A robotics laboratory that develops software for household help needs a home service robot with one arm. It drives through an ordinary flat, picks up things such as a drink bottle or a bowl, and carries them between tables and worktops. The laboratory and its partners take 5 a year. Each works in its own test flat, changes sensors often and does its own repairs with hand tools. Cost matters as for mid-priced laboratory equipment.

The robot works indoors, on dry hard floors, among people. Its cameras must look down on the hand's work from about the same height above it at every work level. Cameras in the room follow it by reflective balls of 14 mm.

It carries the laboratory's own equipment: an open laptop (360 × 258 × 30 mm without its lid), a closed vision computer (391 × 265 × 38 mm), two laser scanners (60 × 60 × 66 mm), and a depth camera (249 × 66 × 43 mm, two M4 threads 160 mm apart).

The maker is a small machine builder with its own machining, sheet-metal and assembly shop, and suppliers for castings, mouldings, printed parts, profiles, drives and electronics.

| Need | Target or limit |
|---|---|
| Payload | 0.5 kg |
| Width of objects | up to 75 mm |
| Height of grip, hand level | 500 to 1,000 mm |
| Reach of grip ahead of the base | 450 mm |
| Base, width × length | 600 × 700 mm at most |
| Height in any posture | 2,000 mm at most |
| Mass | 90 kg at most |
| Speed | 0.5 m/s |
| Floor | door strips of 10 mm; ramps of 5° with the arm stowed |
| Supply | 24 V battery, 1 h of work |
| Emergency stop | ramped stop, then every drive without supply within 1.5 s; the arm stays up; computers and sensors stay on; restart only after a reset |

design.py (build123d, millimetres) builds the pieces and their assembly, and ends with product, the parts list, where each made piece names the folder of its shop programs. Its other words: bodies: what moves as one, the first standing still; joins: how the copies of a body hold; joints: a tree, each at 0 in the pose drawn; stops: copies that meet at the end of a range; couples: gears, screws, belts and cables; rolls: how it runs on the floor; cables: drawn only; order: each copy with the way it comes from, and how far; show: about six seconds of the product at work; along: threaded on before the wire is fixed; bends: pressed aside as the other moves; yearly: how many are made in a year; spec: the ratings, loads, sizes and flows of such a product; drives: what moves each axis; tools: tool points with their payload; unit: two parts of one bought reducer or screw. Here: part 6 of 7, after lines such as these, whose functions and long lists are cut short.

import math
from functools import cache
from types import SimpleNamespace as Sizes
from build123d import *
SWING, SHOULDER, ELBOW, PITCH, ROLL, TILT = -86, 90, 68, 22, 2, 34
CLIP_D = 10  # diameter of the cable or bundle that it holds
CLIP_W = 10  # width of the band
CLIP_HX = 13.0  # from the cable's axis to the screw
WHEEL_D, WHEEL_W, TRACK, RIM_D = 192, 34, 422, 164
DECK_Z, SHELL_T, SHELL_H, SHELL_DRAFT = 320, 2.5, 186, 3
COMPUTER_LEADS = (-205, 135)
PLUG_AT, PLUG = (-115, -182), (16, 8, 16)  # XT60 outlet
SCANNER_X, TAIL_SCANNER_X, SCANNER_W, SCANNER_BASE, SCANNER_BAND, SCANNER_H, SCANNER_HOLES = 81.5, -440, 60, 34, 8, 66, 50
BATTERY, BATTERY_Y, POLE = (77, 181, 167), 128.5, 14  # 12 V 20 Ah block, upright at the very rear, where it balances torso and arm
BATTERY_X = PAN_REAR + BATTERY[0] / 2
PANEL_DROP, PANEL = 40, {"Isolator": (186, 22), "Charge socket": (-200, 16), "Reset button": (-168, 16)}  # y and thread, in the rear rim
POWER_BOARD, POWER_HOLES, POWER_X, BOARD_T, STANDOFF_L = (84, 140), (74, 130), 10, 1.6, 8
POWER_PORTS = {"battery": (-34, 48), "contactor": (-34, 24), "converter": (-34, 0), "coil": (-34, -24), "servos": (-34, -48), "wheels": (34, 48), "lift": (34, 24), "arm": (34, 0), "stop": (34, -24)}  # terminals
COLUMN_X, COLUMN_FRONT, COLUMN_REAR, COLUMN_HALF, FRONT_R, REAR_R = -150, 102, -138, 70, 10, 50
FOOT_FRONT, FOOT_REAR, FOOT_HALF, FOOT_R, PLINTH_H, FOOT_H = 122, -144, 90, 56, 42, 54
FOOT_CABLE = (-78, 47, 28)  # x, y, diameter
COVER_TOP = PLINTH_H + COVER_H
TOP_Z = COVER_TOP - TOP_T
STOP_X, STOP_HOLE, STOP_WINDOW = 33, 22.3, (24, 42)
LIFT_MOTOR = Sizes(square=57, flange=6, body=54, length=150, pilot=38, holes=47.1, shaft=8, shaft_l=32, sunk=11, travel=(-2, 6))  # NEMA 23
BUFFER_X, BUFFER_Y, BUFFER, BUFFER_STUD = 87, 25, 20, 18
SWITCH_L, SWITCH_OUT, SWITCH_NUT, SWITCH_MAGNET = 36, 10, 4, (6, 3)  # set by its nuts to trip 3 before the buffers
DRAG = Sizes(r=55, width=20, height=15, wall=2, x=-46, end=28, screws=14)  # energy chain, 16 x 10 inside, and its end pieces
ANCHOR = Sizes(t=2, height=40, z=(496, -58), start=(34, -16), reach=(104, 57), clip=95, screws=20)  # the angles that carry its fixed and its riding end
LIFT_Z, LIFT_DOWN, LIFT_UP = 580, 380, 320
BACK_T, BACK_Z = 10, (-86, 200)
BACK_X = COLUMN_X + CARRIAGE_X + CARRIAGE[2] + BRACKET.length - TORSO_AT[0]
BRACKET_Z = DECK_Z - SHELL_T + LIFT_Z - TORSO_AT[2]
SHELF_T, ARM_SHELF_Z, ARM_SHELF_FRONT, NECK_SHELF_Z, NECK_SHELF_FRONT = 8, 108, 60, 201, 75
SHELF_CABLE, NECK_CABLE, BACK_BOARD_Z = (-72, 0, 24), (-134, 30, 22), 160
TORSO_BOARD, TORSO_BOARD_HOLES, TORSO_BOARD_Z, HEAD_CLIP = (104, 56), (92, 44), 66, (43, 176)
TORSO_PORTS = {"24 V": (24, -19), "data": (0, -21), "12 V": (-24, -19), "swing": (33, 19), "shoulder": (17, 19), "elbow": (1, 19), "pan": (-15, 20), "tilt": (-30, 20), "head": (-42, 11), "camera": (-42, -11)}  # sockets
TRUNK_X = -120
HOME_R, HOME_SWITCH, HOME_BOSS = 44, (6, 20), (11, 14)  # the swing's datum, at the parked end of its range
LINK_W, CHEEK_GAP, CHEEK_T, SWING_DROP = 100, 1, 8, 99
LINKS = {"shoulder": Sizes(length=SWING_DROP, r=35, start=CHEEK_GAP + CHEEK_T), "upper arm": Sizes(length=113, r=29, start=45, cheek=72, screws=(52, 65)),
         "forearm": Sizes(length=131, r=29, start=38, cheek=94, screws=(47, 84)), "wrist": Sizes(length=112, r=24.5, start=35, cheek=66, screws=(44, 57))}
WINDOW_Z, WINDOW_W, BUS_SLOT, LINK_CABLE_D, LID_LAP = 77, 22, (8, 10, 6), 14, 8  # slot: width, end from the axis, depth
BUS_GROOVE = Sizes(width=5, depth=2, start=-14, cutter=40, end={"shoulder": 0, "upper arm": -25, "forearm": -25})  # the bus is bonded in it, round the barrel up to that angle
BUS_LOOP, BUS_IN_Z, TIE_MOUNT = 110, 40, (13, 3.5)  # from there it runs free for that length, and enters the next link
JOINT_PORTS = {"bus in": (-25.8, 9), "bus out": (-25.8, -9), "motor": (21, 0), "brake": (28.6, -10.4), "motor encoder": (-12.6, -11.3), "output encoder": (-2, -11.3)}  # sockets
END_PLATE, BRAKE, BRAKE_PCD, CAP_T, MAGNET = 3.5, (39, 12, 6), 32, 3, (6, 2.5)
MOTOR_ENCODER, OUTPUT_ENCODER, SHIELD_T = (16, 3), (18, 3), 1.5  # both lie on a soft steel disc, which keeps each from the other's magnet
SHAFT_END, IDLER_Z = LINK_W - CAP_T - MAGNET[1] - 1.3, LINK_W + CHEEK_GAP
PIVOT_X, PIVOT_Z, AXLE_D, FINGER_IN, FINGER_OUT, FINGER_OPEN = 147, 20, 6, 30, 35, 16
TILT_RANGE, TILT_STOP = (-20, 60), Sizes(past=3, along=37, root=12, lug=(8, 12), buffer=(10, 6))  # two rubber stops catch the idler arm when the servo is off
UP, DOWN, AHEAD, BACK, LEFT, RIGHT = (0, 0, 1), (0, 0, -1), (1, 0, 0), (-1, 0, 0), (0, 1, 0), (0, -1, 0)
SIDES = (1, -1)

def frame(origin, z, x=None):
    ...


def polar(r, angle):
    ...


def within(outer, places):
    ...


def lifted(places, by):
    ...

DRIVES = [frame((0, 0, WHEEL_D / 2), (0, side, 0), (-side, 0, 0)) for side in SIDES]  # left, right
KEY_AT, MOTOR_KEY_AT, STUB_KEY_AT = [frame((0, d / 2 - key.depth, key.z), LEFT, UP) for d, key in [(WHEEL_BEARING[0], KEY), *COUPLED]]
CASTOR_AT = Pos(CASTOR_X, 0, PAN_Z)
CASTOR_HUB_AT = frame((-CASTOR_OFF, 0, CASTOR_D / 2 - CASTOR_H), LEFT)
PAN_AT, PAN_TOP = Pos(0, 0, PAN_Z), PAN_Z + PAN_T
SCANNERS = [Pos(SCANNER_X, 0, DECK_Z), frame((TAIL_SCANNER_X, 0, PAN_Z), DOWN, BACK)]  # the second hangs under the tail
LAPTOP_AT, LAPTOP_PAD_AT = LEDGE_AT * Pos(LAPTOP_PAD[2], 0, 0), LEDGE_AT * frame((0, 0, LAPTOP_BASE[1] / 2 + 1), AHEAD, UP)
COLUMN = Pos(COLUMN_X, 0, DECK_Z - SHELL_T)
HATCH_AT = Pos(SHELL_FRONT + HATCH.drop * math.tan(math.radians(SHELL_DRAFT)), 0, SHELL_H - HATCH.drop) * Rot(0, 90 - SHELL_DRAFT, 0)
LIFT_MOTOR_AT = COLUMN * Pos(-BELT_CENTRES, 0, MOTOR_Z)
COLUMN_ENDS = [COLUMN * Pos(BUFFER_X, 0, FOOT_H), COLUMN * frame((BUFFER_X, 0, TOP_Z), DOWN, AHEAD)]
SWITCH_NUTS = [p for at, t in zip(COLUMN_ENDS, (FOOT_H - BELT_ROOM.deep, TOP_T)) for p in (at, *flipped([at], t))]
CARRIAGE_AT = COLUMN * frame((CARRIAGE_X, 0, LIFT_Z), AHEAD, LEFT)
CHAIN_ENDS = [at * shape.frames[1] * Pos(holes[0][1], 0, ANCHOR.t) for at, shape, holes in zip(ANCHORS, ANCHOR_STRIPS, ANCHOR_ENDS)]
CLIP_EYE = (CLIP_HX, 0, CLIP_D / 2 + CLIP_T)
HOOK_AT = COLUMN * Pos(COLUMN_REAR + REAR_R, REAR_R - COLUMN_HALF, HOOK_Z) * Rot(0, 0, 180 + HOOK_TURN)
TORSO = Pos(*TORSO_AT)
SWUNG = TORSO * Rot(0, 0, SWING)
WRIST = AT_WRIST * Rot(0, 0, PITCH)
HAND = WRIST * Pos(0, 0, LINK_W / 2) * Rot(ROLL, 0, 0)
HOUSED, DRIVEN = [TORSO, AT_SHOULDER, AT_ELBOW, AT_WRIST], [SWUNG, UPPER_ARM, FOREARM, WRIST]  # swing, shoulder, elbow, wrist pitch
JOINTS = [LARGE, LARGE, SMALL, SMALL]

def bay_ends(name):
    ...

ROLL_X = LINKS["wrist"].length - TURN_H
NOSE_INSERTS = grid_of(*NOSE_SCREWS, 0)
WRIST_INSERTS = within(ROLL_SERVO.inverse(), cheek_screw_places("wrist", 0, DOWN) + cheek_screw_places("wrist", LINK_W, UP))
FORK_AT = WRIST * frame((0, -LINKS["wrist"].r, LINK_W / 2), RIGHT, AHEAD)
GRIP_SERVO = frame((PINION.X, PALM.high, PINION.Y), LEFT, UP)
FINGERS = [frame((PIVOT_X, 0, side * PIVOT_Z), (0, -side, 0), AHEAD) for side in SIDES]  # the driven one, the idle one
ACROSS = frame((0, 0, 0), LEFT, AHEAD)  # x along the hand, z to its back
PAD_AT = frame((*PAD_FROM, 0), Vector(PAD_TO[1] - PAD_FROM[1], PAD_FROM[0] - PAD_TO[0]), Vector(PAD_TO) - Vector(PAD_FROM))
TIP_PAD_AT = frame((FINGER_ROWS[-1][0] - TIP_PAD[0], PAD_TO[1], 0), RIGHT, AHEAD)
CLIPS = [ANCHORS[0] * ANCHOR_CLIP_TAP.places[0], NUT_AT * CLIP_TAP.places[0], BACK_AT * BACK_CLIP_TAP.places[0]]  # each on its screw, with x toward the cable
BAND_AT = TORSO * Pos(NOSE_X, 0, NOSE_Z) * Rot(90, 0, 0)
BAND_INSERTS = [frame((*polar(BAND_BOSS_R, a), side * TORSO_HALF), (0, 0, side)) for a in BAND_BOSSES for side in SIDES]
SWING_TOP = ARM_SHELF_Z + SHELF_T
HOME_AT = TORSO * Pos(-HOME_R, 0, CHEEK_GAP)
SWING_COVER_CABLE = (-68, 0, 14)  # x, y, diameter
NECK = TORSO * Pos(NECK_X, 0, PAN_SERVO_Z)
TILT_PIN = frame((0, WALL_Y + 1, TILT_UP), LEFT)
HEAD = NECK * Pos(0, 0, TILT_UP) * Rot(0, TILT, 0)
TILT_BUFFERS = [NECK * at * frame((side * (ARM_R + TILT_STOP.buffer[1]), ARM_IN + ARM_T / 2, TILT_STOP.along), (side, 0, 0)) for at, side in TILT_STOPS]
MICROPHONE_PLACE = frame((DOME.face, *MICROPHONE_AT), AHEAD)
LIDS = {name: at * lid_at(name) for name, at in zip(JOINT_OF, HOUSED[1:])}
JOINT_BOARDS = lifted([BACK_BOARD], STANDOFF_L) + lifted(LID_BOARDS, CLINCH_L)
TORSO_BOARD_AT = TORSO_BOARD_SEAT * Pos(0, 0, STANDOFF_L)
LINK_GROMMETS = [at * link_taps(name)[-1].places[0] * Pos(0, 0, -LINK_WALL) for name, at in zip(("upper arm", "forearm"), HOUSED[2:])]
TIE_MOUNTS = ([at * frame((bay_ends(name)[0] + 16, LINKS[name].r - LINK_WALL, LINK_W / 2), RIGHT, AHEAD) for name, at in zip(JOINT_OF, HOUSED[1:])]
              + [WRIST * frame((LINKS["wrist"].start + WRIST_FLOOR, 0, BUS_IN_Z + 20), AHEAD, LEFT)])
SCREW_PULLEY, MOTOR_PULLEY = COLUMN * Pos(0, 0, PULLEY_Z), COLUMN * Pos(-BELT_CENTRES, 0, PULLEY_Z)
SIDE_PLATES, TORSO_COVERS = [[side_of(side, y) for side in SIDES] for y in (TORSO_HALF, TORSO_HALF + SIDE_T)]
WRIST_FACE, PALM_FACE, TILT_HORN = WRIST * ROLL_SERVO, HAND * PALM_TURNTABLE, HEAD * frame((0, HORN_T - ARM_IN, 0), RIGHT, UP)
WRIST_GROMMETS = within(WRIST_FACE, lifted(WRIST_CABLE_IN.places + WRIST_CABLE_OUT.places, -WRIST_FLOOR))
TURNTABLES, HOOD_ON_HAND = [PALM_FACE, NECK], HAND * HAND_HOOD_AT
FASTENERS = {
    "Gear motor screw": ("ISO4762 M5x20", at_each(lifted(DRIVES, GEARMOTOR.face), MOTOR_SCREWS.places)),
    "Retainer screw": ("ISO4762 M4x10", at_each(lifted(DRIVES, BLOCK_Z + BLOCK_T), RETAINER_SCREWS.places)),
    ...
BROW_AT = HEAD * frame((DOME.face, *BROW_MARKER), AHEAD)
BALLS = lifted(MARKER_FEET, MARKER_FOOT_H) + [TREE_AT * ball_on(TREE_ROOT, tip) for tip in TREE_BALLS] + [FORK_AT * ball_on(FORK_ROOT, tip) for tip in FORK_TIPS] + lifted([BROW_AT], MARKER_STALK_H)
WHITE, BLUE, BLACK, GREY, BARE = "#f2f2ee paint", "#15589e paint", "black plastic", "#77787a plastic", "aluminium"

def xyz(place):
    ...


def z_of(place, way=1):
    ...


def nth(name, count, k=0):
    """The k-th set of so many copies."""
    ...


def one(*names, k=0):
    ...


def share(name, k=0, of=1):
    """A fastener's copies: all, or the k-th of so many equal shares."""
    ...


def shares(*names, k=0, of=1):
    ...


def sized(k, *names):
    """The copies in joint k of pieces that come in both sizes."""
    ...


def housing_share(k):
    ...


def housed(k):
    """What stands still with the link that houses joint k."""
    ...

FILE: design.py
def driven(k):
    """What turns with the output of joint k."""
    return (sized(k, "Output bearing inner", "Hub spacer", "Output hub", "Flexspline", "Cup washer") + shares("Cup screw", "Cup dowel", "Hub screw", "Hub dowel", k=k, of=4)
            + (one("Cheek magnet", "Idler bearing outer", k=k - 1) + shares("Cheek screw", "Cheek dowel", k=k - 1, of=3) + one(f"{LINK_NAMES[k]} drive cheek", f"{LINK_NAMES[k]} idler cheek") if k else []))


def rotor(k):
    return sized(k, "Wave generator", "Rotor", "Rotor shaft") + nth("Rotor bearing inner", 2, k) + one("Generator washer", "Generator screw", "Brake disc", "Rotor magnet", k=k) + share("Generator set screw", k, 4)


def turntable(k, turning):
    return one("Turntable shaft", k=k) + nth("Turntable bearing inner", 2, k) + nth("Turntable washer", 4, k) + nth("Turntable sleeve", 4, k) + share("Turntable screw", k, 2) if turning else nth("Turntable bearing outer", 2, k) + share("Turntable servo screw", k, 2)


LINK_NAMES, AXES, WHEELS = ["Shoulder", "Upper arm", "Forearm", "Wrist"], ["swing", "shoulder", "elbow", "wrist pitch"], ["left wheel", "right wheel"]
SPEAKER_PARTS = one("Speaker", "Speaker cone", "Speaker gasket", "Speaker terminals")
TRIMS = one("Screw strip", "Side disc") + one("Screw strip", "Side disc", k=1)
CHAIN = ["torso", "shoulder", "upper arm", "forearm", "wrist"]
BODIES = {
    "base": one("Chassis pan"),
    **{name: one("Gear motor shaft", "Wheel shaft", "Key", "Motor key", "Coupling key", "Coupling", "Wheel hub", "Tyre", "Wheel washer", "Wheel screw", k=k) + share("Shaft set screw", k, 2) + nth("Wheel bearing inner", 2, k) for k, name in enumerate(WHEELS)},
    "castor fork": one("Castor fork"), "castor wheel": one("Castor wheel"),
    "lift screw": one("Ball screw", "Screw support ring", "Spindle nut", "Top bearing inner", "Screw pulley") + ["Brake disc-5"] + share("Spindle pulley screw"),
    "lift rotor": one("Lift motor shaft", "Motor pulley") + share("Motor pulley screw"),
    "torso": one("Carriage plate", "Nut bracket", "Ball nut", "Carriage bracket", "Back plate", "Side plate left", "Side plate right", "Arm shelf", "Neck shelf", "Nose band", "Torso cover left", "Torso cover right",
                 "Swing housing", "Swing cover front", "Swing cover rear", "Home switch", "Torso board", "Riding anchor", "Neck base", "Neck servo") + nth("Rail block", 4) + nth("Band insert", 4) + nth("Side disc", 2) + nth("Screw strip", 2) + nth("Standoff", 10)[4:] + housed(0) + turntable(1, False)
    + nth("Carriage washer", 16) + nth("Switch magnet", 2) + nth("Trim magnet", 8) + nth("Cable clip", 3)[1:] + nth("Clip washer", 3)[1:] + ["Chain end-2"] + share("Chain end screw", 1, 2)
    + shares("Clip screw", "Riding anchor screw", "Torso board screw", "Carriage screw", "Nut bracket screw", "Ball nut screw", "Bracket screw", "Back plate screw", "Side plate screw", "Torso cover screw", "Swing housing screw", "Swing cover screw", "Neck screw"),
    "shoulder": one("Shoulder flange", "Lid grommet") + ["Switch magnet-3"] + share("Flange screw") + driven(0) + housed(1),
    "upper arm": driven(1) + housed(2) + ["Link grommet-1"],
    "forearm": driven(2) + housed(3) + ["Link grommet-2"],
    "wrist": one("Wrist housing", "Wrist nose", "Hand servo", "Marker fork") + ["Tie mount-4"] + nth("Wrist grommet", 2) + nth("Cheek insert", 8) + nth("Nose insert", 4) + nth("Marker ball", 3, 2) + share("Wrist nose screw") + driven(3) + turntable(0, False),
    **{f"{name} rotor": rotor(k) for k, name in enumerate(AXES)},
    "hand": one("Palm", "Hand servo horn", "Hand hood", "Hand camera") + ["Hand servo-2"] + nth("Finger axle", 2) + nth("Hand marker", 3) + shares("Grip servo screw", "Hand hood screw") + turntable(0, True),
    "grip pinion": one("Grip servo shaft", "Grip pinion", "Pinion screw"),
    "driven finger": one("Driven finger", "Finger gear", "Finger pad", "Tip pad") + share("Finger screw", 0, 2),
    "idle finger": one("Idle finger") + one("Finger gear", "Finger pad", "Tip pad", k=1) + share("Finger screw", 1, 2),
    "neck": one("Pan bracket", "Neck servo horn", "Tilt pin", "Tilt bearing inner") + ["Neck servo-2"] + nth("Tilt buffer", 2) + share("Tilt servo screw") + turntable(1, True),
    "head": one("Tilt idler arm", "Tilt drive arm", "Tilt bearing outer", "Head plate", "Head grommet", "Depth camera", "Camera stand", "Colour camera", "Sound module", "Speaker ring", "Microphone", "Head hood", "Marker tree") + SPEAKER_PARTS + ["Neck servo horn-2"]
    + nth("Head cloth", 2) + nth("Marker ball", 3, 1) + ["Marker stalk-1", "Marker ball-10"] + shares("Horn screw", "Head plate screw", "Depth camera screw", "Stand screw", "Colour camera screw", "Head hood screw"),
}


def joined(how, *pairs):
    return [[a, b, how] for firsts, b in pairs for a in firsts]


def joint_joins(k):
    hub, cup, outer, inner, can, plate, cap, shaft, stator, magnets = sized(k, "Output hub", "Flexspline", "Output bearing outer", "Output bearing inner", "Motor can", "End plate", "Motor cap", "Rotor shaft", "Stator", "Rotor")
    races = nth("Rotor bearing outer", 2, k)
    joins = (joined("press", (nth("Rotor bearing inner", 2, k), shaft), ([inner, *share("Hub dowel", k, 4)], hub), (share("Cup dowel", k, 4), cup))
             + joined("glue", ([stator, races[0]], can), (races[1:], plate), ([magnets, *one("Rotor magnet", "Brake disc", "Generator screw", k=k)], shaft), (one("Motor encoder", "Encoder shield", k=k), cap)))
    if k:
        cheek = f"{LINK_NAMES[k]} idler cheek-1"
        joins += joined("press", ([f"Idler bearing inner-{k}"], cap), (nth("Clinch standoff", 2, k - 1), f"{LINK_NAMES[k - 1]} lid-1"), (share("Cheek dowel", k - 1, 3), f"{LINK_NAMES[k]}-1" if k < 3 else "Wrist housing-1"))
        joins += joined("glue", ([f"Cheek magnet-{k}"], cheek), ([f"Output encoder-{k}"], cap), (one("Lead plug", "Tie mount", k=k - 1), f"{LINK_NAMES[k - 1]}-1"))
    return joins + joined("press", ([outer], f"{LINK_NAMES[k - 1]}-1" if k else "Swing housing-1"))


# Every screw in a part that turns, and every set screw, is put in with thread-locking glue; only the shafts' end screws are listed so
JOINS = [
    *[join for k in range(4) for join in joint_joins(k)],
    *joined("press", *[(nth(f"Wheel bearing {ring}", 2, k), f"{seat}-{k + 1}") for k in (0, 1) for ring, seat in (("outer", "Bearing block"), ("inner", "Wheel shaft"))], *[(one(key, k=k), f"{shaft}-{k + 1}") for k in (0, 1) for key, shaft in (("Key", "Wheel shaft"), ("Coupling key", "Wheel shaft"), ("Motor key", "Gear motor shaft"))],
            (share("Foot dowel"), "Column foot-1"), (one("Top bearing inner"), "Ball screw-1"), (nth("Band insert", 4), "Nose band-1"), (one("USB plug"), "Computer-1"),
            (nth("Cheek insert", 8) + nth("Nose insert", 4), "Wrist housing-1"), *[(nth("Turntable bearing inner", 2, k), f"Turntable shaft-{k + 1}") for k in (0, 1)], (one("Grip pinion"), "Grip servo shaft-1"),
            (nth("Finger axle", 2), "Palm-1"), (one("Tilt pin"), "Pan bracket-1"), (one("Tilt bearing inner"), "Tilt pin-1")),
    *joined("weld", (one("Holder side left", "Holder side right"), "Laptop tray-1")),  # TIG, inside
    *joined("rests", (one("Laptop"), "Laptop tray-1"), (one("Laptop"), "Laptop pad-1"), *[(one("Computer"), pad) for pad in nth("Cradle pad", 2)]),
    *joined("magnet", *[([magnet], screw) for magnet, screw in zip(nth("Trim magnet", 8), share("Torso cover screw"))]),
    *joined("glue", *[(nth("Turntable bearing outer", 2, k), seat) for k, seat in enumerate(one("Wrist nose", "Neck base"))], *[(one("Wheel screw", k=k), f"Wheel shaft-{k + 1}") for k in (0, 1)],
            (one("Tilt bearing outer"), "Tilt idler arm-1"), (["Brake disc-5"], "Ball screw-1"), (one("Pinion screw"), "Grip servo shaft-1"), (nth("Switch magnet", 2), "Carriage plate-1"), (nth("Cradle pad", 2), "Computer cradle-1"),
            (one("Microphone"), "Head hood-1"), (one("Cable hook"), "Column cover-2"), *[(nth("Trim magnet", 2, k), trim) for k, trim in enumerate(TRIMS)]),
    *joined("glue", *[(one("Column panel", "Slot brush", k=k), f"Column cover-{k + 1}") for k in (0, 1)], (one("Column cloth"), "Column panel-2"), (nth("Marker foot", 3) + one("Cap cloth"), "Column cap-1"), (["Marker stalk-1"], "Head hood-1"), (["Marker ball-10"], "Marker stalk-1"),
            *[(one("Marker ball", k=k), f"Marker foot-{k + 1}") for k in range(3)], (nth("Marker ball", 3, 1), "Marker tree-1"), (nth("Marker ball", 3, 2), "Marker fork-1"),
            (one("Marker fork"), "Wrist nose-1"), (nth("Hand marker", 3), "Hand hood-1"),
            (one("Laptop pad"), "Laptop tray-1"), (one("Home switch"), "Swing cover rear-1"), (["Switch magnet-3"], "Shoulder flange-1"), (["Tie mount-4"], "Wrist housing-1"),
            (nth("Turntable sleeve", 4), "Palm-1"), (nth("Turntable sleeve", 4, 1) + nth("Tilt buffer", 2), "Pan bracket-1"),
            *[(one("Finger pad", "Tip pad", k=k), finger) for k, finger in enumerate(one("Driven finger", "Idle finger"))], (one("Outlet"), "Base shell-1"), (one("Hand camera"), "Hand hood-1"),
            (one("Speaker ring", "Sound module"), "Head plate-1"), (one("Speaker gasket"), "Speaker ring-1"), (nth("Head cloth", 2), "Head hood-1"), (one("Marker tree"), "Head cloth-1")),
]


def hinge(name, on, moves, at, limits=None, pose=0, **more):
    return {"name": name, "type": "hinge", "on": on, "moves": moves, "at": xyz(at), "axis": z_of(at), **({"range": [v - pose for v in limits]} if limits else {}), **more}


def drive(joint, by, rated, peak, speed, brake=False):
    return {"joint": joint, "by": by, "rated": rated, "peak": peak, "speed": speed, "brake": brake}


# The controller keeps each pitch joint just short of where its links meet. "after": the parked hand stands close under the head, so the elbow opens before wrist and head move
ARM_RANGES, ARM_POSE = [(-90, 90), (-45, 105), (-105, 105), (-100, 100)], [SWING, SHOULDER, ELBOW, PITCH]
AXIS_LIST = [
    *[hinge(name, "base", name, frame(at.position, LEFT)) for name, at in zip(WHEELS, lifted(DRIVES, TRACK / 2))],
    hinge("castor swivel", "base", "castor fork", CASTOR_AT),
    hinge("castor wheel", "castor fork", "castor wheel", CASTOR_AT * CASTOR_HUB_AT),
    {"name": "lift", "type": "slide", "on": "base", "moves": "torso", "at": xyz(CARRIAGE_AT), "axis": list(UP), "range": [-LIFT_DOWN, LIFT_UP]},
    hinge("lift screw", "base", "lift screw", SCREW_PULLEY),
    hinge("lift rotor", "base", "lift rotor", MOTOR_PULLEY),
    *[hinge(name, CHAIN[k], CHAIN[k + 1], HOUSED[k], ARM_RANGES[k], ARM_POSE[k], **({"after": {"elbow": -ELBOW}} if name == "wrist pitch" else {})) for k, name in enumerate(AXES)],
    *[hinge(f"{name} rotor", CHAIN[k], f"{name} rotor", HOUSED[k]) for k, name in enumerate(AXES)],
    hinge("wrist roll", "wrist", "hand", WRIST_FACE, (-150, 150), ROLL),
    hinge("grip", "hand", "driven finger", HAND * FINGERS[0], (0, FINGER_OPEN)),
    hinge("grip pinion", "hand", "grip pinion", HAND * GRIP_SERVO),
    hinge("idle finger", "hand", "idle finger", HAND * FINGERS[1], (0, FINGER_OPEN)),
    hinge("head pan", "torso", "neck", NECK, (-90, 90)),
    hinge("head tilt", "neck", "head", NECK * TILT_PIN, TILT_RANGE, TILT, after={"elbow": -ELBOW}),
]


# ---- Order of assembly
def put(names, way, travel=None, **more):
    way = z_of(way) if isinstance(way, Location) else list(way)
    return {"put": names, "from": way, **({"travel": travel} if travel else {}), **more}


def first(*names):
    return {"put": list(names)}


def group(name, *steps):
    return {"group": name, "steps": list(steps)}


def fasten(name, k=0, of=1, travel=None):
    """Each screw of that share goes in along its own axis."""
    size, places = FASTENERS[name]
    ways = {}
    for copy, place in zip(share(name, k, of), places[k * len(places) // of:]):
        ways.setdefault(tuple(z_of(place)), []).append(copy)
    return [put(names, way, travel or float(size.split("x")[-1]) + 1) for way, names in ways.items()]


def rings(name, k):
    return one(f"{name} bearing outer", f"{name} bearing inner", k=k)

def wheel_steps(k):
    out, back = z_of(DRIVES[k]), z_of(DRIVES[k], -1)
    return [group(f"keyed motor {k}", first(*one("Gear motor", "Gear motor shaft", k=k)), put(one("Motor key", k=k), DRIVES[k] * MOTOR_KEY_AT, 10)),
            group(f"motor {k}", first(*one("Motor bracket", k=k)), put([f"@keyed motor {k}"], back, 40), *fasten("Gear motor screw", k, 2), put(one("Coupling", k=k), out, 20)),
            group(f"drive {k}", first(*one("Bearing block", k=k)), *[put(rings("Wheel", 2 * k + i), out, 30) for i in (0, 1)], put(one("Bearing retainer", k=k), out, 10), *fasten("Retainer screw", k, 2),
                  put(one("Wheel shaft", k=k), back, 70), put(one("Key", k=k), DRIVES[k] * KEY_AT, 10), put(one("Coupling key", k=k), DRIVES[k] * KEY_AT, 10), put([f"@motor {k}"], back, 25), *fasten("Shaft set screw", k, 2),
                  put(one("Wheel hub", "Tyre", k=k), out, 40), put(one("Wheel washer", k=k), out, 10), *fasten("Wheel screw", k, 2))]


def joint_steps(k, housing):
    """Builds joint k into its housing; the motor is built aside."""
    up, down = z_of(HOUSED[k]), z_of(HOUSED[k], -1)
    return [group(f"{AXES[k]} cap", first(*sized(k, "Motor cap")), put(one("Encoder shield", k=k), up, 10), put(one("Motor encoder", k=k), down, 25),
                  *[put(one("Output encoder", k=k - 1), up, 10), put(rings("Idler", k - 1), up, 10)] * (k > 0)),
            group(f"{AXES[k]} generator", first(*sized(k, "Wave generator")), *fasten("Generator set screw", k, 4)),  # they are tightened last, through the can's key holes
            group(f"{AXES[k]} motor", first(*sized(k, "Motor can")), put(rings("Rotor", 2 * k), up, 35), put(sized(k, "Stator"), up, 25), put(sized(k, "Rotor shaft"), up, 45), put(sized(k, "Rotor"), up, 35),
                  put(rings("Rotor", 2 * k + 1), up, 25), put(sized(k, "End plate"), up, 25), put([f"@{AXES[k]} generator"], down, 15), put(one("Generator washer", k=k), down, 5), *fasten("Generator screw", k, 4),
                  put(one("Brake", "Brake disc", k=k), up, 20), *fasten("Brake screw", k, 4), put(one("Rotor magnet", k=k), up, 10), put([f"@{AXES[k]} cap"], up, 25), *fasten("Motor cap screw", k, 4)),
            group(f"{AXES[k]} hub", first(*sized(k, "Output hub")), put(share("Hub dowel", k, 4), down, 10)),
            group(f"{AXES[k]} cup", first(*sized(k, "Flexspline")), put(share("Cup dowel", k, 4), down, 10)),
            group(f"{AXES[k]} joint", first(housing), put(sized(k, "Output bearing outer", "Output bearing inner"), down, 20), put([f"@{AXES[k]} hub"], up, 130), put([f"@{AXES[k]} cup"], up, 110),
                  put(sized(k, "Cup washer"), up, 110), *fasten("Cup screw", k, 4), put(sized(k, "Circular spline"), up, 90), put([f"@{AXES[k]} motor"], up, 95), put(sized(k, "Clamp ring"), down, 12),
                  *fasten(*housing_share(k)), put(sized(k, "Hub spacer"), down, 12))]


def link_steps(k):
    """The link that houses pitch joint k, with its board and lid."""
    name = LINK_NAMES[k - 1]
    inward, outward = z_of(LIDS[name.lower()]), z_of(LIDS[name.lower()], -1)
    return [*joint_steps(k, f"{name}-1"),
            group(f"{name} lid", first(f"{name} lid-1"), put(nth("Clinch standoff", 2, k - 1), outward, 10), put(one("Joint board", k=k), inward, 10), *fasten("Joint board screw", k, 4)),
            group(name, first(f"@{AXES[k]} joint"), put(one("Lead plug", k=k - 1), HOUSED[k], 10), put(one("Tie mount", k=k - 1), outward, 70),
                  *[put(one("Link grommet", k=k - 2), LINK_GROMMETS[k - 2], 10)] * (k > 1), put([f"@{name} lid"], outward, 15), *fasten("Lid screw", k - 1, 3))]


def hang(k):
    """The next link goes on by its idler cheek; then the drive cheek closes the fork."""
    name, up, down = LINK_NAMES[k], z_of(HOUSED[k]), z_of(HOUSED[k], -1)
    return [group(f"{name} idler", first(f"{name} idler cheek-1"), put(one("Cheek magnet", k=k - 1), down, 10)),
            group(f"{name} with cheek", first(f"@{name}"), *fasten("Cheek dowel", k - 1, 3), put([f"@{name} idler"], up, 10), *fasten("Cheek screw", 2 * k - 1, 6)),
            put([f"@{name} with cheek"], up, 115), put([f"{name} drive cheek-1"], down, 15), *fasten("Hub screw", k, 4), *fasten("Cheek screw", 2 * k - 2, 6)]


def turntable_steps(k, seat, servo_name):
    down = z_of(TURNTABLES[k], -1)
    return [first(seat), *[put(rings("Turntable", 2 * k + i), down, 55) for i in (1, 0)], put(one("Turntable shaft", k=k), down, 60), put(one(servo_name, f"{servo_name} horn"), down, 45), *fasten("Turntable servo screw", k, 2)]


def end_steps(k):
    """Buffers and limit switch at the foot or at the top."""
    return [put(nth("Buffer", 2, k) + one("Limit switch", k=k), COLUMN_ENDS[k], 30), *[put(one("Switch nut", k=i), SWITCH_NUTS[i], 40) for i in (2 * k, 2 * k + 1)]]


def clip_steps(k):
    return [put(one(name, k=k), CLIPS[k], 10) for name in ("Cable clip", "Clip washer")]


def chain_end_steps(k):
    return [put(one("Chain end", k=k), CHAIN_ENDS[k], 5), *fasten("Chain end screw", k, 2)]


def inserts(name, places):
    return [put(one(name, k=k), at, 10) for k, at in enumerate(places)]


HAND_BACK, HAND_FRONT, HEAD_UP = z_of(HAND * ACROSS), z_of(HAND * ACROSS, -1), z_of(HEAD)
ORDER = [
    first("Chassis pan-1"), put(nth("Pan grommet", 4), UP, 10), *wheel_steps(0), *wheel_steps(1),
    group("axle", first("Axle tie-1"), *[put([f"@drive {k}"], BACK, 20) for k in (0, 1)], *fasten("Tie screw")), put(["@axle"], DOWN, 200), *fasten("Drive screw"),
    group("castor", first(*one("Castor plate", "Castor fork", "Castor wheel")), *[put(one("Castor nut", k=k), (0, SIDES[k % 2], 0), 30) for k in range(4)]), put(["@castor"], DOWN, 130), *fasten("Castor screw"),
    put(one("Wheel driver", "Lift driver", "Converter"), DOWN, 130), put(one("Contactor", "Main fuse", "Servo converter", "Bus adapter", "Stop relay"), UP, 10), *fasten("Box screw"),
    put(one("Isolator", "Charge socket"), BACK, 30), put(one("Reset button", "Reset button cap"), BACK, 30), {"put": one("Isolator nut") + nth("Panel nut", 2), "path": [[26, 0, 0], [0, 0, -110]]},
    put(nth("Deck post", 6), UP, 10), *fasten("Post screw"), put(nth("Standoff", 4), UP, 10), put(one("Power board"), UP, 10), *fasten("Power board screw"),
    put(nth("Battery", 2), UP, 200), put(nth("Battery strap", 2) + nth("Battery cleat", 6), UP, 200), *fasten("Strap screw"),
    put(one("Deck plate"), UP, 10), *fasten("Deck screw"), put(one("Base shell"), UP, 200), *fasten("Shell screw"), put(one("Outlet") + nth("Shell grommet", 2), UP, 10), put(one("Hatch plug"), HATCH_AT, 10),
    *[put(one("Scanner base", "Scanner collar", "Scanner window", k=k), at, 40) for k, at in enumerate(SCANNERS)], *fasten("Scanner screw"), *fasten("Tail scanner screw"),

    group("carriage", first("Carriage plate-1"), put(one("Carriage bracket"), AHEAD, 10), *fasten("Bracket screw"), *[put(one("Switch magnet", k=k), way, 5) for k, way in enumerate((UP, DOWN))]),
    group("lift motor", first("Lift motor-1", "Lift motor shaft-1"), put(one("Motor pulley"), DOWN, 35), *fasten("Motor pulley screw")),
    group("riding anchor", first("Riding anchor-1"), *chain_end_steps(1)),
    group("spindle", first("Ball screw-1", "Ball nut-1"), put(one("Nut bracket"), UP, 620), *fasten("Ball nut screw"), put(one("Screw support", "Screw support ring"), DOWN, 65), put(one("Spindle nut"), DOWN, 35),
          *clip_steps(1), *fasten("Clip screw", 0, 2)),
    group("column", first("Column foot-1"), *fasten("Foot dowel"), put(nth("Upright", 2), UP, 10), *fasten("Upright foot screw"), put(nth("Nut bar", 2), UP, 1000),
          *[put(one("Hammer nut", k=k), UP, 780) for k in (0, 1)], put(one("Fixed anchor"), BACK, 10), *fasten("Fixed anchor screw"), *chain_end_steps(0), *clip_steps(0), *fasten("Riser clip screw"),
          put(nth("Rail", 2), AHEAD, 20), *fasten("Rail screw"), *[put([f"Rail block-{k}", f"Rail block-{k + 2}"], UP, 580) for k in (2, 1)],
          put(["@spindle"], UP, 1060), *fasten("Support screw"), put(["@riding anchor"], BACK, 10), *fasten("Riding anchor screw"), put(["@lift motor"], UP, 60), *fasten("Lift motor screw"), put(nth("Lift motor washer", 4), DOWN, 40), put(nth("Lift motor nut", 4), DOWN, 40),
          group("pulley", first("Screw pulley-1"), *fasten("Spindle pulley screw")), put(["@pulley"], DOWN, 35),  # its set screws are tightened through the key hole in the foot
          {"put": one("Lift belt"), "in_place": "wound"},  # it is laid on slack, and tightened by sliding the motor
          *end_steps(0), put(["@carriage"], AHEAD, 30), put(nth("Carriage washer", 16), AHEAD, 5), *fasten("Carriage screw"), *fasten("Nut bracket screw"),
          group("top", first("Top plate-1"), *end_steps(1)), put(["@top"], UP, 30), *fasten("Upright top screw"),
          put(rings("Top", 0), UP, 15), put(one("Brake", "Brake disc", k=4), UP, 20), *fasten("Spindle brake screw")),
    put(["@column"], UP, 20), *fasten("Foot screw"), *[step for k, side in enumerate(SIDES) for step in (group(f"cover {k}", first(*one("Column cover", k=k)), put(one("Slot brush", k=k), BACK, 10)), put([f"@cover {k}"], (0, side, 0), 80))],
    *fasten("Column cover screw"),
    *[put(one("Column panel", k=k), (0, side, 0), 10) for k, side in enumerate(SIDES)],
    group("cap", first("Column cap-1"), put(one("Stop button collar", "Stop button"), UP, 20), put(one("Stop contacts"), DOWN, 50)), put(["@cap"], UP, 20), *fasten("Cap screw"),
    put(nth("Marker foot", 3) + one("Cap cloth"), UP, 10), put(nth("Marker ball", 3), UP, 10), put(one("Column cloth", "Cable hook"), (-0.5, -1, 0), 30),

    group("back", first("Back plate-1"), *clip_steps(2), *fasten("Clip screw", 1, 2)), put(["@back"], AHEAD, 10), *fasten("Back plate screw"),
    put(nth("Standoff", 10)[4:], AHEAD, 10), put(one("Joint board", "Torso board"), AHEAD, 10), *fasten("Joint board screw", 0, 4), *fasten("Torso board screw"),
    *joint_steps(0, "Swing housing-1"), *link_steps(1), *link_steps(2),
    group("flange", first("Shoulder flange-1"), put(["Switch magnet-3"], UP, 5)), group("rear cover", first("Swing cover rear-1"), put(one("Home switch"), DOWN, 25)),
    group("swing", first("Arm shelf-1"), put(["@swing joint"], UP, 130), *fasten("Swing housing screw"), put(["@flange"], DOWN, 10), *fasten("Hub screw", 0, 4),
          put(["@Shoulder"], DOWN, 10), *fasten("Flange screw"), put(one("Lid grommet"), z_of(LIDS["shoulder"], -1), 10), *hang(1), put(one("Swing cover front"), AHEAD, 50), put(["@rear cover"], BACK, 50), *fasten("Swing cover screw")),
    group("band", first("Nose band-1"), *inserts("Band insert", within(BAND_AT, BAND_INSERTS))),
    group("neck base", *turntable_steps(1, "Neck base-1", "Neck servo")),
    group("neck", first("Neck shelf-1"), put(["@neck base"], UP, 20), *fasten("Neck screw"), put(one("Pan bracket"), UP, 10), put(nth("Turntable sleeve", 4, 1), UP, 15),
          *[put(one("Tilt buffer", k=k), z_of(at, -1), 5) for k, at in enumerate(TILT_BUFFERS)], put(nth("Turntable washer", 4, 1), UP, 10), *fasten("Turntable screw", 1, 2),
          put(one("Neck servo", "Neck servo horn", k=1), RIGHT, 50), *fasten("Tilt servo screw"), put(one("Tilt pin"), LEFT, 15),
          group("tilt idler", first("Tilt idler arm-1"), put(rings("Tilt", 0), RIGHT, 10)), put(["@tilt idler"], LEFT, 10), put(one("Tilt drive arm"), RIGHT, 10), *fasten("Horn screw")),
    put(one("Side plate left"), LEFT, 10), put(["@swing"], RIGHT, 140), put(["@band"], RIGHT, 140), put(["@neck"], UP, 40), *fasten("Side plate screw", 0, 2), put(one("Side plate right"), RIGHT, 10), *fasten("Side plate screw", 1, 2),
    *[put([cover], at, 10) for cover, at in zip(one("Torso cover left", "Torso cover right"), TORSO_COVERS)], *fasten("Torso cover screw"),
    *[step for k, trim in enumerate(TRIMS) for step in (group(trim, first(trim), put(nth("Trim magnet", 2, k), z_of(TORSO_COVERS[k // 2], -1), 10)), put([f"@{trim}"], TORSO_COVERS[k // 2], 20))],

    *link_steps(3), *hang(2),
    group("nose", *turntable_steps(0, "Wrist nose-1", "Hand servo")),
    group("Wrist", first("Wrist housing-1"), *inserts("Cheek insert", within(WRIST_FACE, WRIST_INSERTS)), *inserts("Nose insert", within(WRIST_FACE, NOSE_INSERTS)), *inserts("Wrist grommet", WRIST_GROMMETS),
          put(["Tie mount-4"], WRIST_FACE, 60), put(["@nose"], WRIST_FACE, 40), *fasten("Wrist nose screw"), put(one("Palm"), WRIST_FACE, 10),
          *[put(nth(name, 4), WRIST_FACE, 95) for name in ("Turntable sleeve", "Turntable washer")], *fasten("Turntable screw", 0, 2, 115),
          put(["Hand servo-2", "Grip servo shaft-1"], HAND_BACK, 60), *fasten("Grip servo screw"), put(one("Grip pinion"), HAND_BACK, 20), *fasten("Pinion screw"), *[put(one("Finger gear", k=k), HAND_BACK, 20) for k in (0, 1)],
          *[step for k, finger in enumerate(one("Driven finger", "Idle finger")) for step in (
              group(finger, first(finger), put(one("Finger pad", k=k), HAND * FINGERS[k] * PAD_AT, 5), put(one("Tip pad", k=k), HAND * FINGERS[k] * TIP_PAD_AT, 5)), put([f"@{finger}"], HAND * FINGERS[k] * ACROSS, 70))],
          *fasten("Finger screw"), put(nth("Finger axle", 2), HAND_FRONT, 75),
          group("hand hood", first("Hand hood-1"), put(one("Hand camera"), HAND_FRONT, 25)), put(["@hand hood"], HAND_BACK, 10), *fasten("Hand hood screw"), put(nth("Hand marker", 3), HAND_BACK, 5)),
    *hang(3), put(one("Marker fork"), FORK_AT, 10), *[put(one("Marker ball", k=k), BALLS[k], 10) for k in (6, 7, 8)],

    put(one("Head plate"), HEAD_UP, 10), *fasten("Head plate screw"), put(one("Head grommet"), HEAD_UP, 10),
    group("camera", first("Camera stand-1"), put(one("Colour camera"), HEAD_UP, 10), *fasten("Colour camera screw")), put(["@camera"], HEAD_UP, 10), *fasten("Stand screw"),
    put(one("Depth camera", "Sound module", "Speaker ring"), HEAD_UP, 10), put(SPEAKER_PARTS, HEAD_UP, 10), *fasten("Depth camera screw"),
    group("hood", first("Head hood-1"), put(one("Microphone"), HEAD * MICROPHONE_PLACE, 10)), put(["@hood"], HEAD_UP, 140), *fasten("Head hood screw"),
    put(nth("Head cloth", 2), HEAD_UP, 40), put(one("Marker tree"), HEAD_UP, 10), put(["Marker stalk-1"], BROW_AT, 10), *[put(one("Marker ball", k=k), BALLS[k], 10) for k in (3, 4, 5, 9)],

    group("holder", first("Laptop tray-1"), put(one("Holder side left"), LEFT, 10), put(one("Holder side right"), RIGHT, 10)), put(["@holder"], UP, 10), *fasten("Holder screw"), put(one("Laptop pad"), LAPTOP_PAD_AT, 5),
    put(one("Laptop", "Laptop lid"), LAPTOP_PAD_AT, 30), put(one("Computer cradle"), UP, 10), *fasten("Cradle screw"), put(nth("Cradle pad", 2), UP, 60), put(one("Computer"), UP, 60), put(one("USB plug"), AHEAD, 15),
]


# ---- Electrics
# 24 V, 40 A: two batteries in series, main fuse, isolator, power board. The charge socket joins the batteries by a fuse of its own (7.5 A).
# 24 V motor rail: power board, contactor, and back; then a fuse each for the wheel driver (15 A), the lift driver (10 A), the arm (15 A) and the servo converter (7.5 A).
#   A diode across the contactor returns what the drives feed back to the batteries, also while it is open.
# Stop: the button's two NC contacts and the reset button go to the stop relay (1 A fuse). At once it opens the quick-stop inputs of wheel and lift driver and the bus adapter's enable:
#   the wheels ramp down at 0.8 m/s2, as in all driving, and the joint boards, with CAN silent, halt the arm. After 1 s it drops the contactor: every drive loses its supply, and all six brakes close.
#   The four servos have no brake: fingers, wrist roll and neck can then be moved by hand, and the head sinks onto a rubber stop. Nothing starts again until reset is pressed. If the supply fails the wheels coast.
#   The centre of mass is 114 behind the axle and 570 high as parked; 98 and 640 with the lift up and the load held out. The castor then lifts at 1.5 m/s2, or 5.8 N m a wheel,
#   so the wheel driver's braking current is limited to 4.5 N m a wheel, and it never shorts the motors.
# 19 V, 10 A, from the converter (15 A fuse): laptop, vision computer, deck outlet. 12 V, 5 A: both scanners and the depth camera. 5 V, 4 A: USB. These stay on through a stop.
# 12 V, 10 A, from the servo converter (on the motor rail, behind the contactor): the four servos, 5 A at their ratings.
# Commands: from the laptop by USB to the bus adapter; from there CAN to the wheel and lift drivers, and CAN and the servo line into the trunk.
# Wheel motors and their encoders: the wheel driver, a lead each. Lift motor, encoder, both limit switches and the brakes of motor and ball screw: the lift driver.
#   It closes the brakes when the motor's current shows that the load is lost, as with a broken belt.
# The trunk is a sleeve of chain-rated cores, none over 4 thick: 24 V in 2 x 2.5 mm2, the servos' 12 V in 2 x 1.5 mm2, the depth camera's in 2 x 0.5 mm2, and the data lead. Each has its own plug at both ends.
# The torso board has a fuse and a socket for each branch. 24 V, 5 A each: swing (3.6 A with its brake), shoulder (3.6 A), elbow and wrist pitch (2.6 and 1.7 A, and 0.4 A for the brakes).
#   The servos' 12 V: roll and grip (3 A), pan (4 A), tilt (4 A). The depth camera's 12 V: head (2 A). The arm's branches have power cores of 0.75 mm2, on contacts of 8.5 A.
# Each frameless motor (6.6 A peak at most, on a bridge of 8 A, which draws less than that from the rail), its brake and its encoders: the joint board beside it.
#   The swing's board has the home switch in the socket of the output encoder; it homes at each start, toward the parked end, and the rotor's encoder makes the datum exact.
# Colour camera and sound module (speaker, microphone): USB, by the head's lead and the service lead to the vision computer.
def cable(d, finish, *legs):
    """Legs: body, frame, and the points in that frame."""
    stops = [(body, (at * Pos(*p)).position) for body, at, *points in legs for p in points]
    runs = [(b - a).normalized() for (_, a), (_, b) in zip(stops, stops[1:])]
    ways = [(a + b).normalized() for a, b in zip(runs[:1] + runs, runs + runs[-1:])]
    return {"d": d, "finish": finish, "through": [[body, xyz(p), xyz(way)] for (body, p), way in zip(stops, ways)]}


def on_base(*points):
    return ("base", Location(), *points)


def port(name, across=0):
    """The last two points of a lead into a terminal of the power board."""
    x, y = POWER_PORTS[name]
    z = PAN_TOP + STANDOFF_L + BOARD_T + 5
    return [(POWER_X + x + math.copysign(out, x), y + across, z) for out in (20, 4)]


def down_column(x, y, top):
    """From the column's back through foot and deck, so far off the hole's middle."""
    return ("base", COLUMN * Pos(FOOT_CABLE[0] + x, FOOT_CABLE[1] + y, 0), (0, 0, top), (0, 0, top - 20), (0, 0, 0), (0, 0, -20))


def down_back(y):
    """Down the inside of the column's back, clear of the energy chain."""
    return [(-128, y, z) for z in (TOP_Z - 120, TOP_Z - 160, 380, 340)]


def through_clip(k):
    way = -CLIP_W if k == 1 else CLIP_W
    return ("torso" if k else "base", CLIPS[k] * Pos(*CLIP_EYE), (0, way, 0), (0, -way, 0))


def branch(name, way=-1):
    """The start of a lead in a socket of the torso board; with way = 1, its end."""
    return ("torso", TORSO_BOARD_AT, *[(*TORSO_PORTS[name], z) for z in (20, 9)][::way])


def up_shelf(x, y):
    """From the torso board through the arm shelf, so far off the hole's middle."""
    return ("torso", TORSO, (TRUNK_X + x, y, ARM_SHELF_Z - 4), (TRUNK_X + x, y, SWING_TOP + 4))


def plug(k, name, way=1):
    """The end of a lead in a socket of joint k's board; with way = -1, its start."""
    return (CHAIN[k], JOINT_BOARDS[k], *[(*JOINT_PORTS[name], z) for z in (19, 6 if "encoder" in name else 8)][::way])


def joint_leads(k):
    """Motor, brake and encoders: through the slots of can and cap, and along the bore's lead way to the joint's board."""
    j, wall, floor = JOINTS[k], -JOINTS[k].od / 2, LINK_W - CAP_T - 0.3
    notch = -OUTPUT_ENCODER[0] / 2 - 1.1
    starts = {"motor": (3, 0, [(wall + 6, j.plate_z - 4), (wall + 1, j.plate_z - 4)]), "brake": (2, -1.9, [(-BRAKE[0] / 2, j.brake_z + 4), (wall + 1, j.brake_z + 4)]),
              "motor encoder": (2, 1.5, [(-MOTOR_ENCODER[0] / 2, floor + 0.2), (notch - 4, floor), (wall + 4, floor)]),
              "output encoder": (2, -1.1, [(notch, IDLER_Z + 2), (notch, LINK_W - 1), (notch - 4, floor), (wall + 4, floor)])}

    def way(name, y, z):
        if not k:
            lane = 3.5 * (y > 0) - 3.5 * (y < 0)
            return [(HOUSED[k], *[(wall - 2, lane, v) for v in (z + 4, SWING_TOP - 4)], (wall - 4, lane, SWING_TOP + 14), (-60, 2 * lane, 146), (-96, JOINT_PORTS[name][0] * 0.8, BACK_BOARD_Z - 6))]
        down = [(wall - 2.5, y, z - 4), (wall - 3, y, WINDOW_Z + 8)] if "encoder" in name else []
        return [(HOUSED[k], *down, (wall - 11, y - 1, min(z, WINDOW_Z + 5) - 2)), (JOINT_BOARDS[k], (JOINT_PORTS[name][0] - 8, JOINT_PORTS[name][1], 27))]
    return [cable(d, DARK, (CHAIN[k], HOUSED[k], *[(x, 0 if x == notch else y, z) for x, z in start]), *[(CHAIN[k], *leg) for leg in way(name, y, start[-1][1])], plug(k, name))
            for name, (d, y, start) in starts.items() if k or name != "output encoder"]


def bus_loop(k):
    """The free length from the groove's end to the next link. It lies along the barrel as a bight, which rolls as the joint turns; at either end of the range it needs 100 at most."""
    r, first = LINKS[CHAIN[k]].r + 3.2, BUS_GROOVE.end[CHAIN[k]]
    for bight in range(BUS_LOOP):
        points = [Vector(*polar(r, first + (ARM_POSE[k] - 6 - first) * (0.4 * math.sin(math.pi * t / 2) + 0.6 * t)), WINDOW_Z + (BUS_IN_Z - WINDOW_Z) * t - bight * math.sin(math.pi * t ** 1.5) ** 2)
                  for t in (i / 10 for i in range(11))]
        if sum((b - a).length for a, b in zip(points, points[1:])) >= BUS_LOOP - 5:
            return [tuple(p) for p in points[1:]]


def bus_over(k, d, start, *end):
    """The arm bus: out from under the lid, round the barrel in its groove, by its loop into the next link, and to the tie there."""
    name, after = CHAIN[k], CHAIN[k + 1]
    r, wall, last = LINKS[name].r, LINKS[after].start, BUS_GROOVE.end[name]
    wrap = [(*polar(r - BUS_GROOVE.depth + d / 2 + 0.1, -90 + (last + 90) * i / 4), WINDOW_Z) for i in range(5)]
    return cable(d, DARK, *start, (name, HOUSED[k], *[(bay_ends(name)[1] + x, depth - r, WINDOW_Z) for x, depth in ((-2, 14), (2, 7.5), (LID_LAP, 5))], (BUS_GROOVE.start, -r - 1, WINDOW_Z), *wrap, *bus_loop(k)),
                 (after, DRIVEN[k], (wall + 1, 0, BUS_IN_Z + 1), (wall + 7, 1, BUS_IN_Z + 3)), tied(k, d), *end)


def tied(k, d):
    return (CHAIN[k + 1], TIE_MOUNTS[k], (0, 0, TIE_MOUNT[1] + d / 2))


def to_shoulder(name, side):
    """One of the two branches that pass the swing joint, in a loop under its cover."""
    return [branch(name), up_shelf(5 * side, -3), ("torso", TORSO, (-96, 3 * side, 142), (-72, 3 * side, 118), (-72, 3 * side, 60), (SWING_COVER_CABLE[0], 3 * side, 0), (-68 + 3 * side, 4, -44)),
            ("shoulder", SWUNG, (-70, -36, -72 + 3 * side), (-72, -6 + 3 * side, -36), (-46, 2.6 * side, -21.5), (-28, 2.6 * side, -21.5))]


RED, DARK, PALE = "red rubber", "black rubber", "#a8a8a4 rubber"
RIDING = COLUMN * Pos(0, 0, LIFT_Z)
TRUNK_START, TRUNK_FORK, HEAD_FORK = (92, -4, 200), (TRUNK_X, 0, 10), (BACK_X - 6, HEAD_CLIP[0] - CLIP_HX, 204)  # where the sleeves end
POLE_X, POLE_Z = BATTERY_X + BATTERY[0] / 2 - 2, PAN_TOP + BATTERY[2] - POLE / 2
POLE_IN, POLE_OUT = [BATTERY_Y + side * (POLE / 2 + 2 - BATTERY[1] / 2) for side in SIDES]
DRAG_Z = LIFT_Z - LIFT_DOWN / 2 + ANCHOR.z[1] - DRAG.end / 2 - 2  # the middle of the chain's bend; it moves half as far as the lift
DRAG_WAY = [("base", COLUMN, *[(DRAG.x, DRAG.r, z) for z in (ANCHOR.z[0] - DRAG.end / 2, ANCHOR.z[0] - DRAG.end)]),
            ("torso", COLUMN, *[(DRAG.x, DRAG.r * math.cos(a), DRAG_Z - DRAG.r * math.sin(a)) for a in (k * math.pi / 4 for k in range(5))], *[(DRAG.x, -DRAG.r, LIFT_Z + ANCHOR.z[1] - z) for z in (DRAG.end, DRAG.end / 2)])]
CABLES = [
    cable(7, RED, on_base((POLE_X, POLE_IN, POLE_Z), (POLE_X + 22, POLE_IN - 14, POLE_Z - 2), (POLE_X + 22, 14 - POLE_IN, POLE_Z - 2), (POLE_X, -POLE_IN, POLE_Z))),
    cable(7, RED, on_base((POLE_X, POLE_OUT, POLE_Z), (-280, 200, 280), (-190, 110, 226), (-141, 24, 190), (-131, 6, 174), (-128, 2, 160))),
    cable(6, RED, on_base((-102, 0, 160), (-106, -6, 184), (-140, -18, 170), (-172, -31, 150), (-173, -31, 120), (-178, 0, 78), (-200, 90, 72), (-310, 170, 72), (-340, 184, 86), (-359, 186, 88))),
    cable(6, RED, on_base((-359, 186, 98), (-338, 176, 92), (-310, 150, 72), (-200, 112, 76), (-70, 104, 84), (-40, 82, 112), (-42, 80, 138), (-60, 66, 156), *port("battery", 3))),
    cable(7, DARK, on_base((POLE_X, -POLE_OUT, POLE_Z), (-280, -200, 280), (-180, -90, 236), (-112, 8, 216), (-74, 40, 164), *port("battery", -3))),
    cable(5, DARK, on_base((-359, PANEL["Charge socket"][0], 92), (-335, -194, 88), (-215, -105, 84), (-184, -48, 100), (-179, -37, 130), (-168, -32, 168), (-122, -8, 180), (-112, 0, 160))),
    cable(3, DARK, on_base((-359, PANEL["Reset button"][0], 92), (-335, -162, 90), (-220, -92, 92), (-186, -42, 106), (-180, -32, 130), (-186, -50, 176), (-196, -120, 222), (-196, -150, 202))),
    cable(8, RED, on_base((-176, 8, 188), (-160, 10, 212), (-110, 20, 200), (-74, 24, 158), *port("contactor"))),
    cable(4, DARK, on_base((-176, -12, 188), (-160, -16, 206), (-110, -26, 196), (-70, -24, 154), *port("coil"))),
    cable(6, DARK, on_base((-87, 146, 104), (-64, 138, 102), (-46, 96, 102), (-35, 78, 124), (-38, 76, 156), (-62, 36, 182), (-66, 4, 156), *port("converter"))),
    cable(7, DARK, on_base((-62, 62, 110), (-46, 67, 110), (-39, 75, 120), (-38, 74, 138), (-24, 76, 170), (50, 76, 174), (84, 58, 152), *port("wheels"))),
    cable(6, DARK, on_base((-62, -60, 110), (-46, -66, 112), (-38, -75, 132), (-24, -76, 176), (56, -40, 186), (84, 14, 160), *port("lift"))),
    *[cable(6, DARK, on_base((-62, y, 108), (-44, y, 104), (-27, side * 26, 98))) for side, y in ((1, 40), (-1, 12))],
    cable(7, DARK, ("base", LIFT_MOTOR_AT, (0, 0, LIFT_MOTOR.length), (0, 6, 178), (2, 40, 180), (3, 53, 134)), down_column(-4, 6, 90),
          on_base((-214, 20, 250), (-178, -30, 200), (-174, -36, 130), (-164, -40, 108), (-138, -40, 108))),
    cable(4, DARK, ("base", COLUMN, (STOP_X, 6, COVER_TOP - 3), (STOP_X - 4, 10, TOP_Z - 12), (0, 17, TOP_Z - 24), (-40, 17, TOP_Z - 26), (-110, 12, TOP_Z - 50), *down_back(12)), down_column(4, 9, 200),
          on_base((-210, 20, 262), (-180, -110, 236), (-172, -150, 202))),
    *[cable(3, DARK, ("base", COLUMN, *start, (-72, y + 12, COVER_TOP + 12), (-92, y + 8, TOP_Z - 10), *down_back(y)), down_column(-9, y - 4, 240),
            on_base((-222, 10 + y, 250), (-184, y - 32, 200), (-180, y / 2 - 32, 130), (-166, y - 32, 104), (-138, y - 30, 104)))
      for y, start in ((4, [(BUFFER_X, 0, TOP_Z + SWITCH_L - SWITCH_OUT), (BUFFER_X - 8, 10, COVER_TOP + 28), (30, 32, COVER_TOP + 14), (-20, 28, COVER_TOP + 12)]), (0, [(-BRAKE[0] / 2, 0, COVER_TOP + 6), (-40, 4, COVER_TOP + 8)]))],
    cable(5, DARK, on_base((-148, -150, 202), (-130, -140, 226), (20, -90, 214), (84, -40, 166), *port("stop"))),
    *[cable(3, DARK, on_base((x, -170, 202), (x + 6, -160, 226), *way)) for x, way in (
        (-160, [(-60, -100, 200), (-42, -82, 136), (-48, -78, 112), (-62, -70, 104)]), (-172, [(-70, -20, 230), (-44, 70, 180), (-42, 76, 132), (-50, 74, 116), (-62, 76, 116)]), (-184, [(-60, 10, 236), (40, 130, 200), (80, 150, 152)]))],
    cable(3, DARK, ("base", COLUMN, (BUFFER_X, 0, FOOT_H + SWITCH_OUT - SWITCH_L), (BUFFER_X - 6, 10, 14), (30, 50, 16), (-52, 50, 16), (-66, 48, -4)),
          on_base((-204, 20, 250), (-170, -28, 200), (-169, -34, 130), (-160, -52, 112), (-138, -54, 112))),
    cable(5, DARK, on_base(*port("servos")[::-1], (-62, -56, 160), (-50, -104, 170), (40, -118, 150), (68, -129, 143))),
    *[cable(3, DARK, on_base(*way)) for way in ([(68, 129, 143), (40, 116, 150), (-22, 90, 164), (-33, 82, 132), (-42, 76, 112), (-62, 72, 104)], [(-100, 3, 112), (-100, -5, 112)])],
    # the trunk: three of its leads come from power board, servo converter and bus adapter, and end on the torso board
    *[cable(d, DARK, on_base(*way, TRUNK_START)) for d, way in ((7, [*port("arm")[::-1], (90, -2, 166)]), (6, [(92, -129, 143), (94, -80, 150), (94, -20, 176)]), (4, [(92, 129, 143), (100, 80, 150), (98, 14, 176)]))],

    cable(CLIP_D, DARK, on_base(TRUNK_START, (56, 0, 246), (-170, 30, 256)), ("base", COLUMN, (-76, 42, -24), (-76, 42, 70), (-84, 48, 260), (-106, 54, 420)), through_clip(0),
          ("base", COLUMN, (-100, DRAG.r, ANCHOR.z[0] + 40), (-77, DRAG.r, ANCHOR.z[0] + 52), (-54, DRAG.r, ANCHOR.z[0] + 40), (DRAG.x, DRAG.r, ANCHOR.z[0] + 16)), *DRAG_WAY,
          ("torso", RIDING, (DRAG.x, -DRAG.r, -44), (DRAG.x, -DRAG.r, -36), (-45, -44, -14), (-36, -20, -14), (-18, -16, -46), (-2, -16, -60)), through_clip(1), ("torso", RIDING, (38, -16, -60), (52, -13, -46), (62, -5, -16), (76, 0, 0), (130, 0, 0)),
          ("torso", TORSO, (BACK_X + BACK_T, 0, BRACKET_Z + 4), TRUNK_FORK)),
    cable(DRAG.height, BLACK, *DRAG_WAY),  # the energy chain round it; its links are left off
    *[cable(d, DARK, ("torso", TORSO, TRUNK_FORK, (-108, 0.7 * TORSO_PORTS[name][0], 32)), branch(name, 1)) for name, d in (("24 V", 7), ("12 V", 6), ("data", 4))],
    cable(5, DARK, on_base((SCANNER_X, 0, DECK_Z), (SCANNER_X, 0, 296), (50, 20, 270), (-20, 70, 220), (-34, 81, 140), (-36, 82, 118), (-50, 104, 108), (-68, 124, 110), (-87, 128, 110))),
    cable(5, DARK, on_base((TAIL_SCANNER_X + SCANNER_W / 2, 0, 114), (-396, 10, 114), (-376, 70, 112), (-334, 128, 108), (-283, 128, 108))),
    cable(5, DARK, on_base((-283, 118, 116), (-334, 108, 116), (-350, 30, 112), (-348, 2, 118), (-348, 0, 142), (-334, 12, 200), (-290, 26, 240), (-220, 74, 266), (-208, 122, 286), (*COMPUTER_LEADS, 312), (-212, 140, 340), (-232, 166, 372), (-214.5, 180, 392))),
    cable(4, DARK, on_base((-283, 158, 116), (-342, 140, 110), (-360, 30, 112), (-354, -4, 134), (-334, -14, 200), (-290, -28, 240), (-140, -170, 272), (*PLUG_AT, 298), (*PLUG_AT, DECK_Z - SHELL_T - 4))),
    # the laptop's leads, loose on the deck
    cable(6, DARK, on_base((-345, -180, 600), (-326, -196, 640), (-280, -190, 650), (-262, -184, 600), (-275, -188, 497), (-303, -215, 392), (-312, -246, 332), (-280, -250, 326), (-244, -224, 326), (-236, -160, 346), (-262, -118, 344), (-263, -110, 304), (-276, -50, 262), (-330, -4, 230), (-355, 2, 150), (-356, 3, 116), (-352, 44, 100), (-338, 126, 98), (-283, 138, 100))),
    cable(5, DARK, on_base((-360, 180, 560), (-348, 194, 630), (-318, 160, 668), (-294, 110, 630), (-295, -10, 590)), ("base", HOOK_AT, (REAR_R + 8, -10, 7), (REAR_R + 8, 10, 5)), on_base((-268, -92, 530), (-272, -110, 460), (-233, -120, 411), (-220, -150, 345), (-244, -250, 326), (-200, -250, 324), (-187, -197, 330), (-228, -112, 340), (-266, -104, 338), (-270, -114, 304),
                           (-250, -70, 272), (-100, -20, 276), (10, 70, 256), (56, 140, 196), (68, 150, 152))),
    cable(5, DARK, on_base((PLUG_AT[0] - 12, PLUG_AT[1], 328), (-194, -188, 324), (-250, -140, 326), (-266, -118, 330), (-267, -116, 300))),
    cable(4, DARK, on_base((PLUG_AT[0] + 12, PLUG_AT[1], 330), (-88, -206, 330), (-90, -240, 326), (-100, -272, 310), (-140, -272, 260), (-330, -272, 250), (-420, -230, 250), (-466, -190, 305), (-462, -192, 380), (-420, -180, 420))),
    # torso, arm and head
    cable(5, DARK, branch("swing"), up_shelf(0, -8), ("torso", TORSO, (-104, -20, 146), (-106, -26, BACK_BOARD_Z + 8)), plug(0, "bus in")),
    cable(2.5, DARK, ("torso", HOME_AT, (0, 0, HOME_SWITCH[1]), (0, 0, 40)), ("torso", TORSO, (-66, 7, 100), (-70, 8, 126), (-98, 0, BACK_BOARD_Z - 10)), plug(0, "output encoder")),
    cable(5, DARK, *to_shoulder("shoulder", 1), ("shoulder", TIE_MOUNTS[0], (-3, 0, TIE_MOUNT[1] + 4), (12, -14, 12)), plug(1, "bus in")),
    *[lead for k in range(4) for lead in joint_leads(k)],
    bus_over(1, 5, [*to_shoulder("elbow", -1), ("shoulder", TIE_MOUNTS[0], (3, 0, TIE_MOUNT[1] + 4), (22, 26, 20))], plug(2, "bus in")), bus_over(2, 5, [plug(2, "bus out", -1)], plug(3, "bus in")),
    bus_over(3, 4, [plug(3, "bus out", -1)], ("wrist", WRIST, (ROLL_X - 36, 0, 74), (ROLL_X - 22, 0, 70), (ROLL_X - 20, 0, 61.5))),
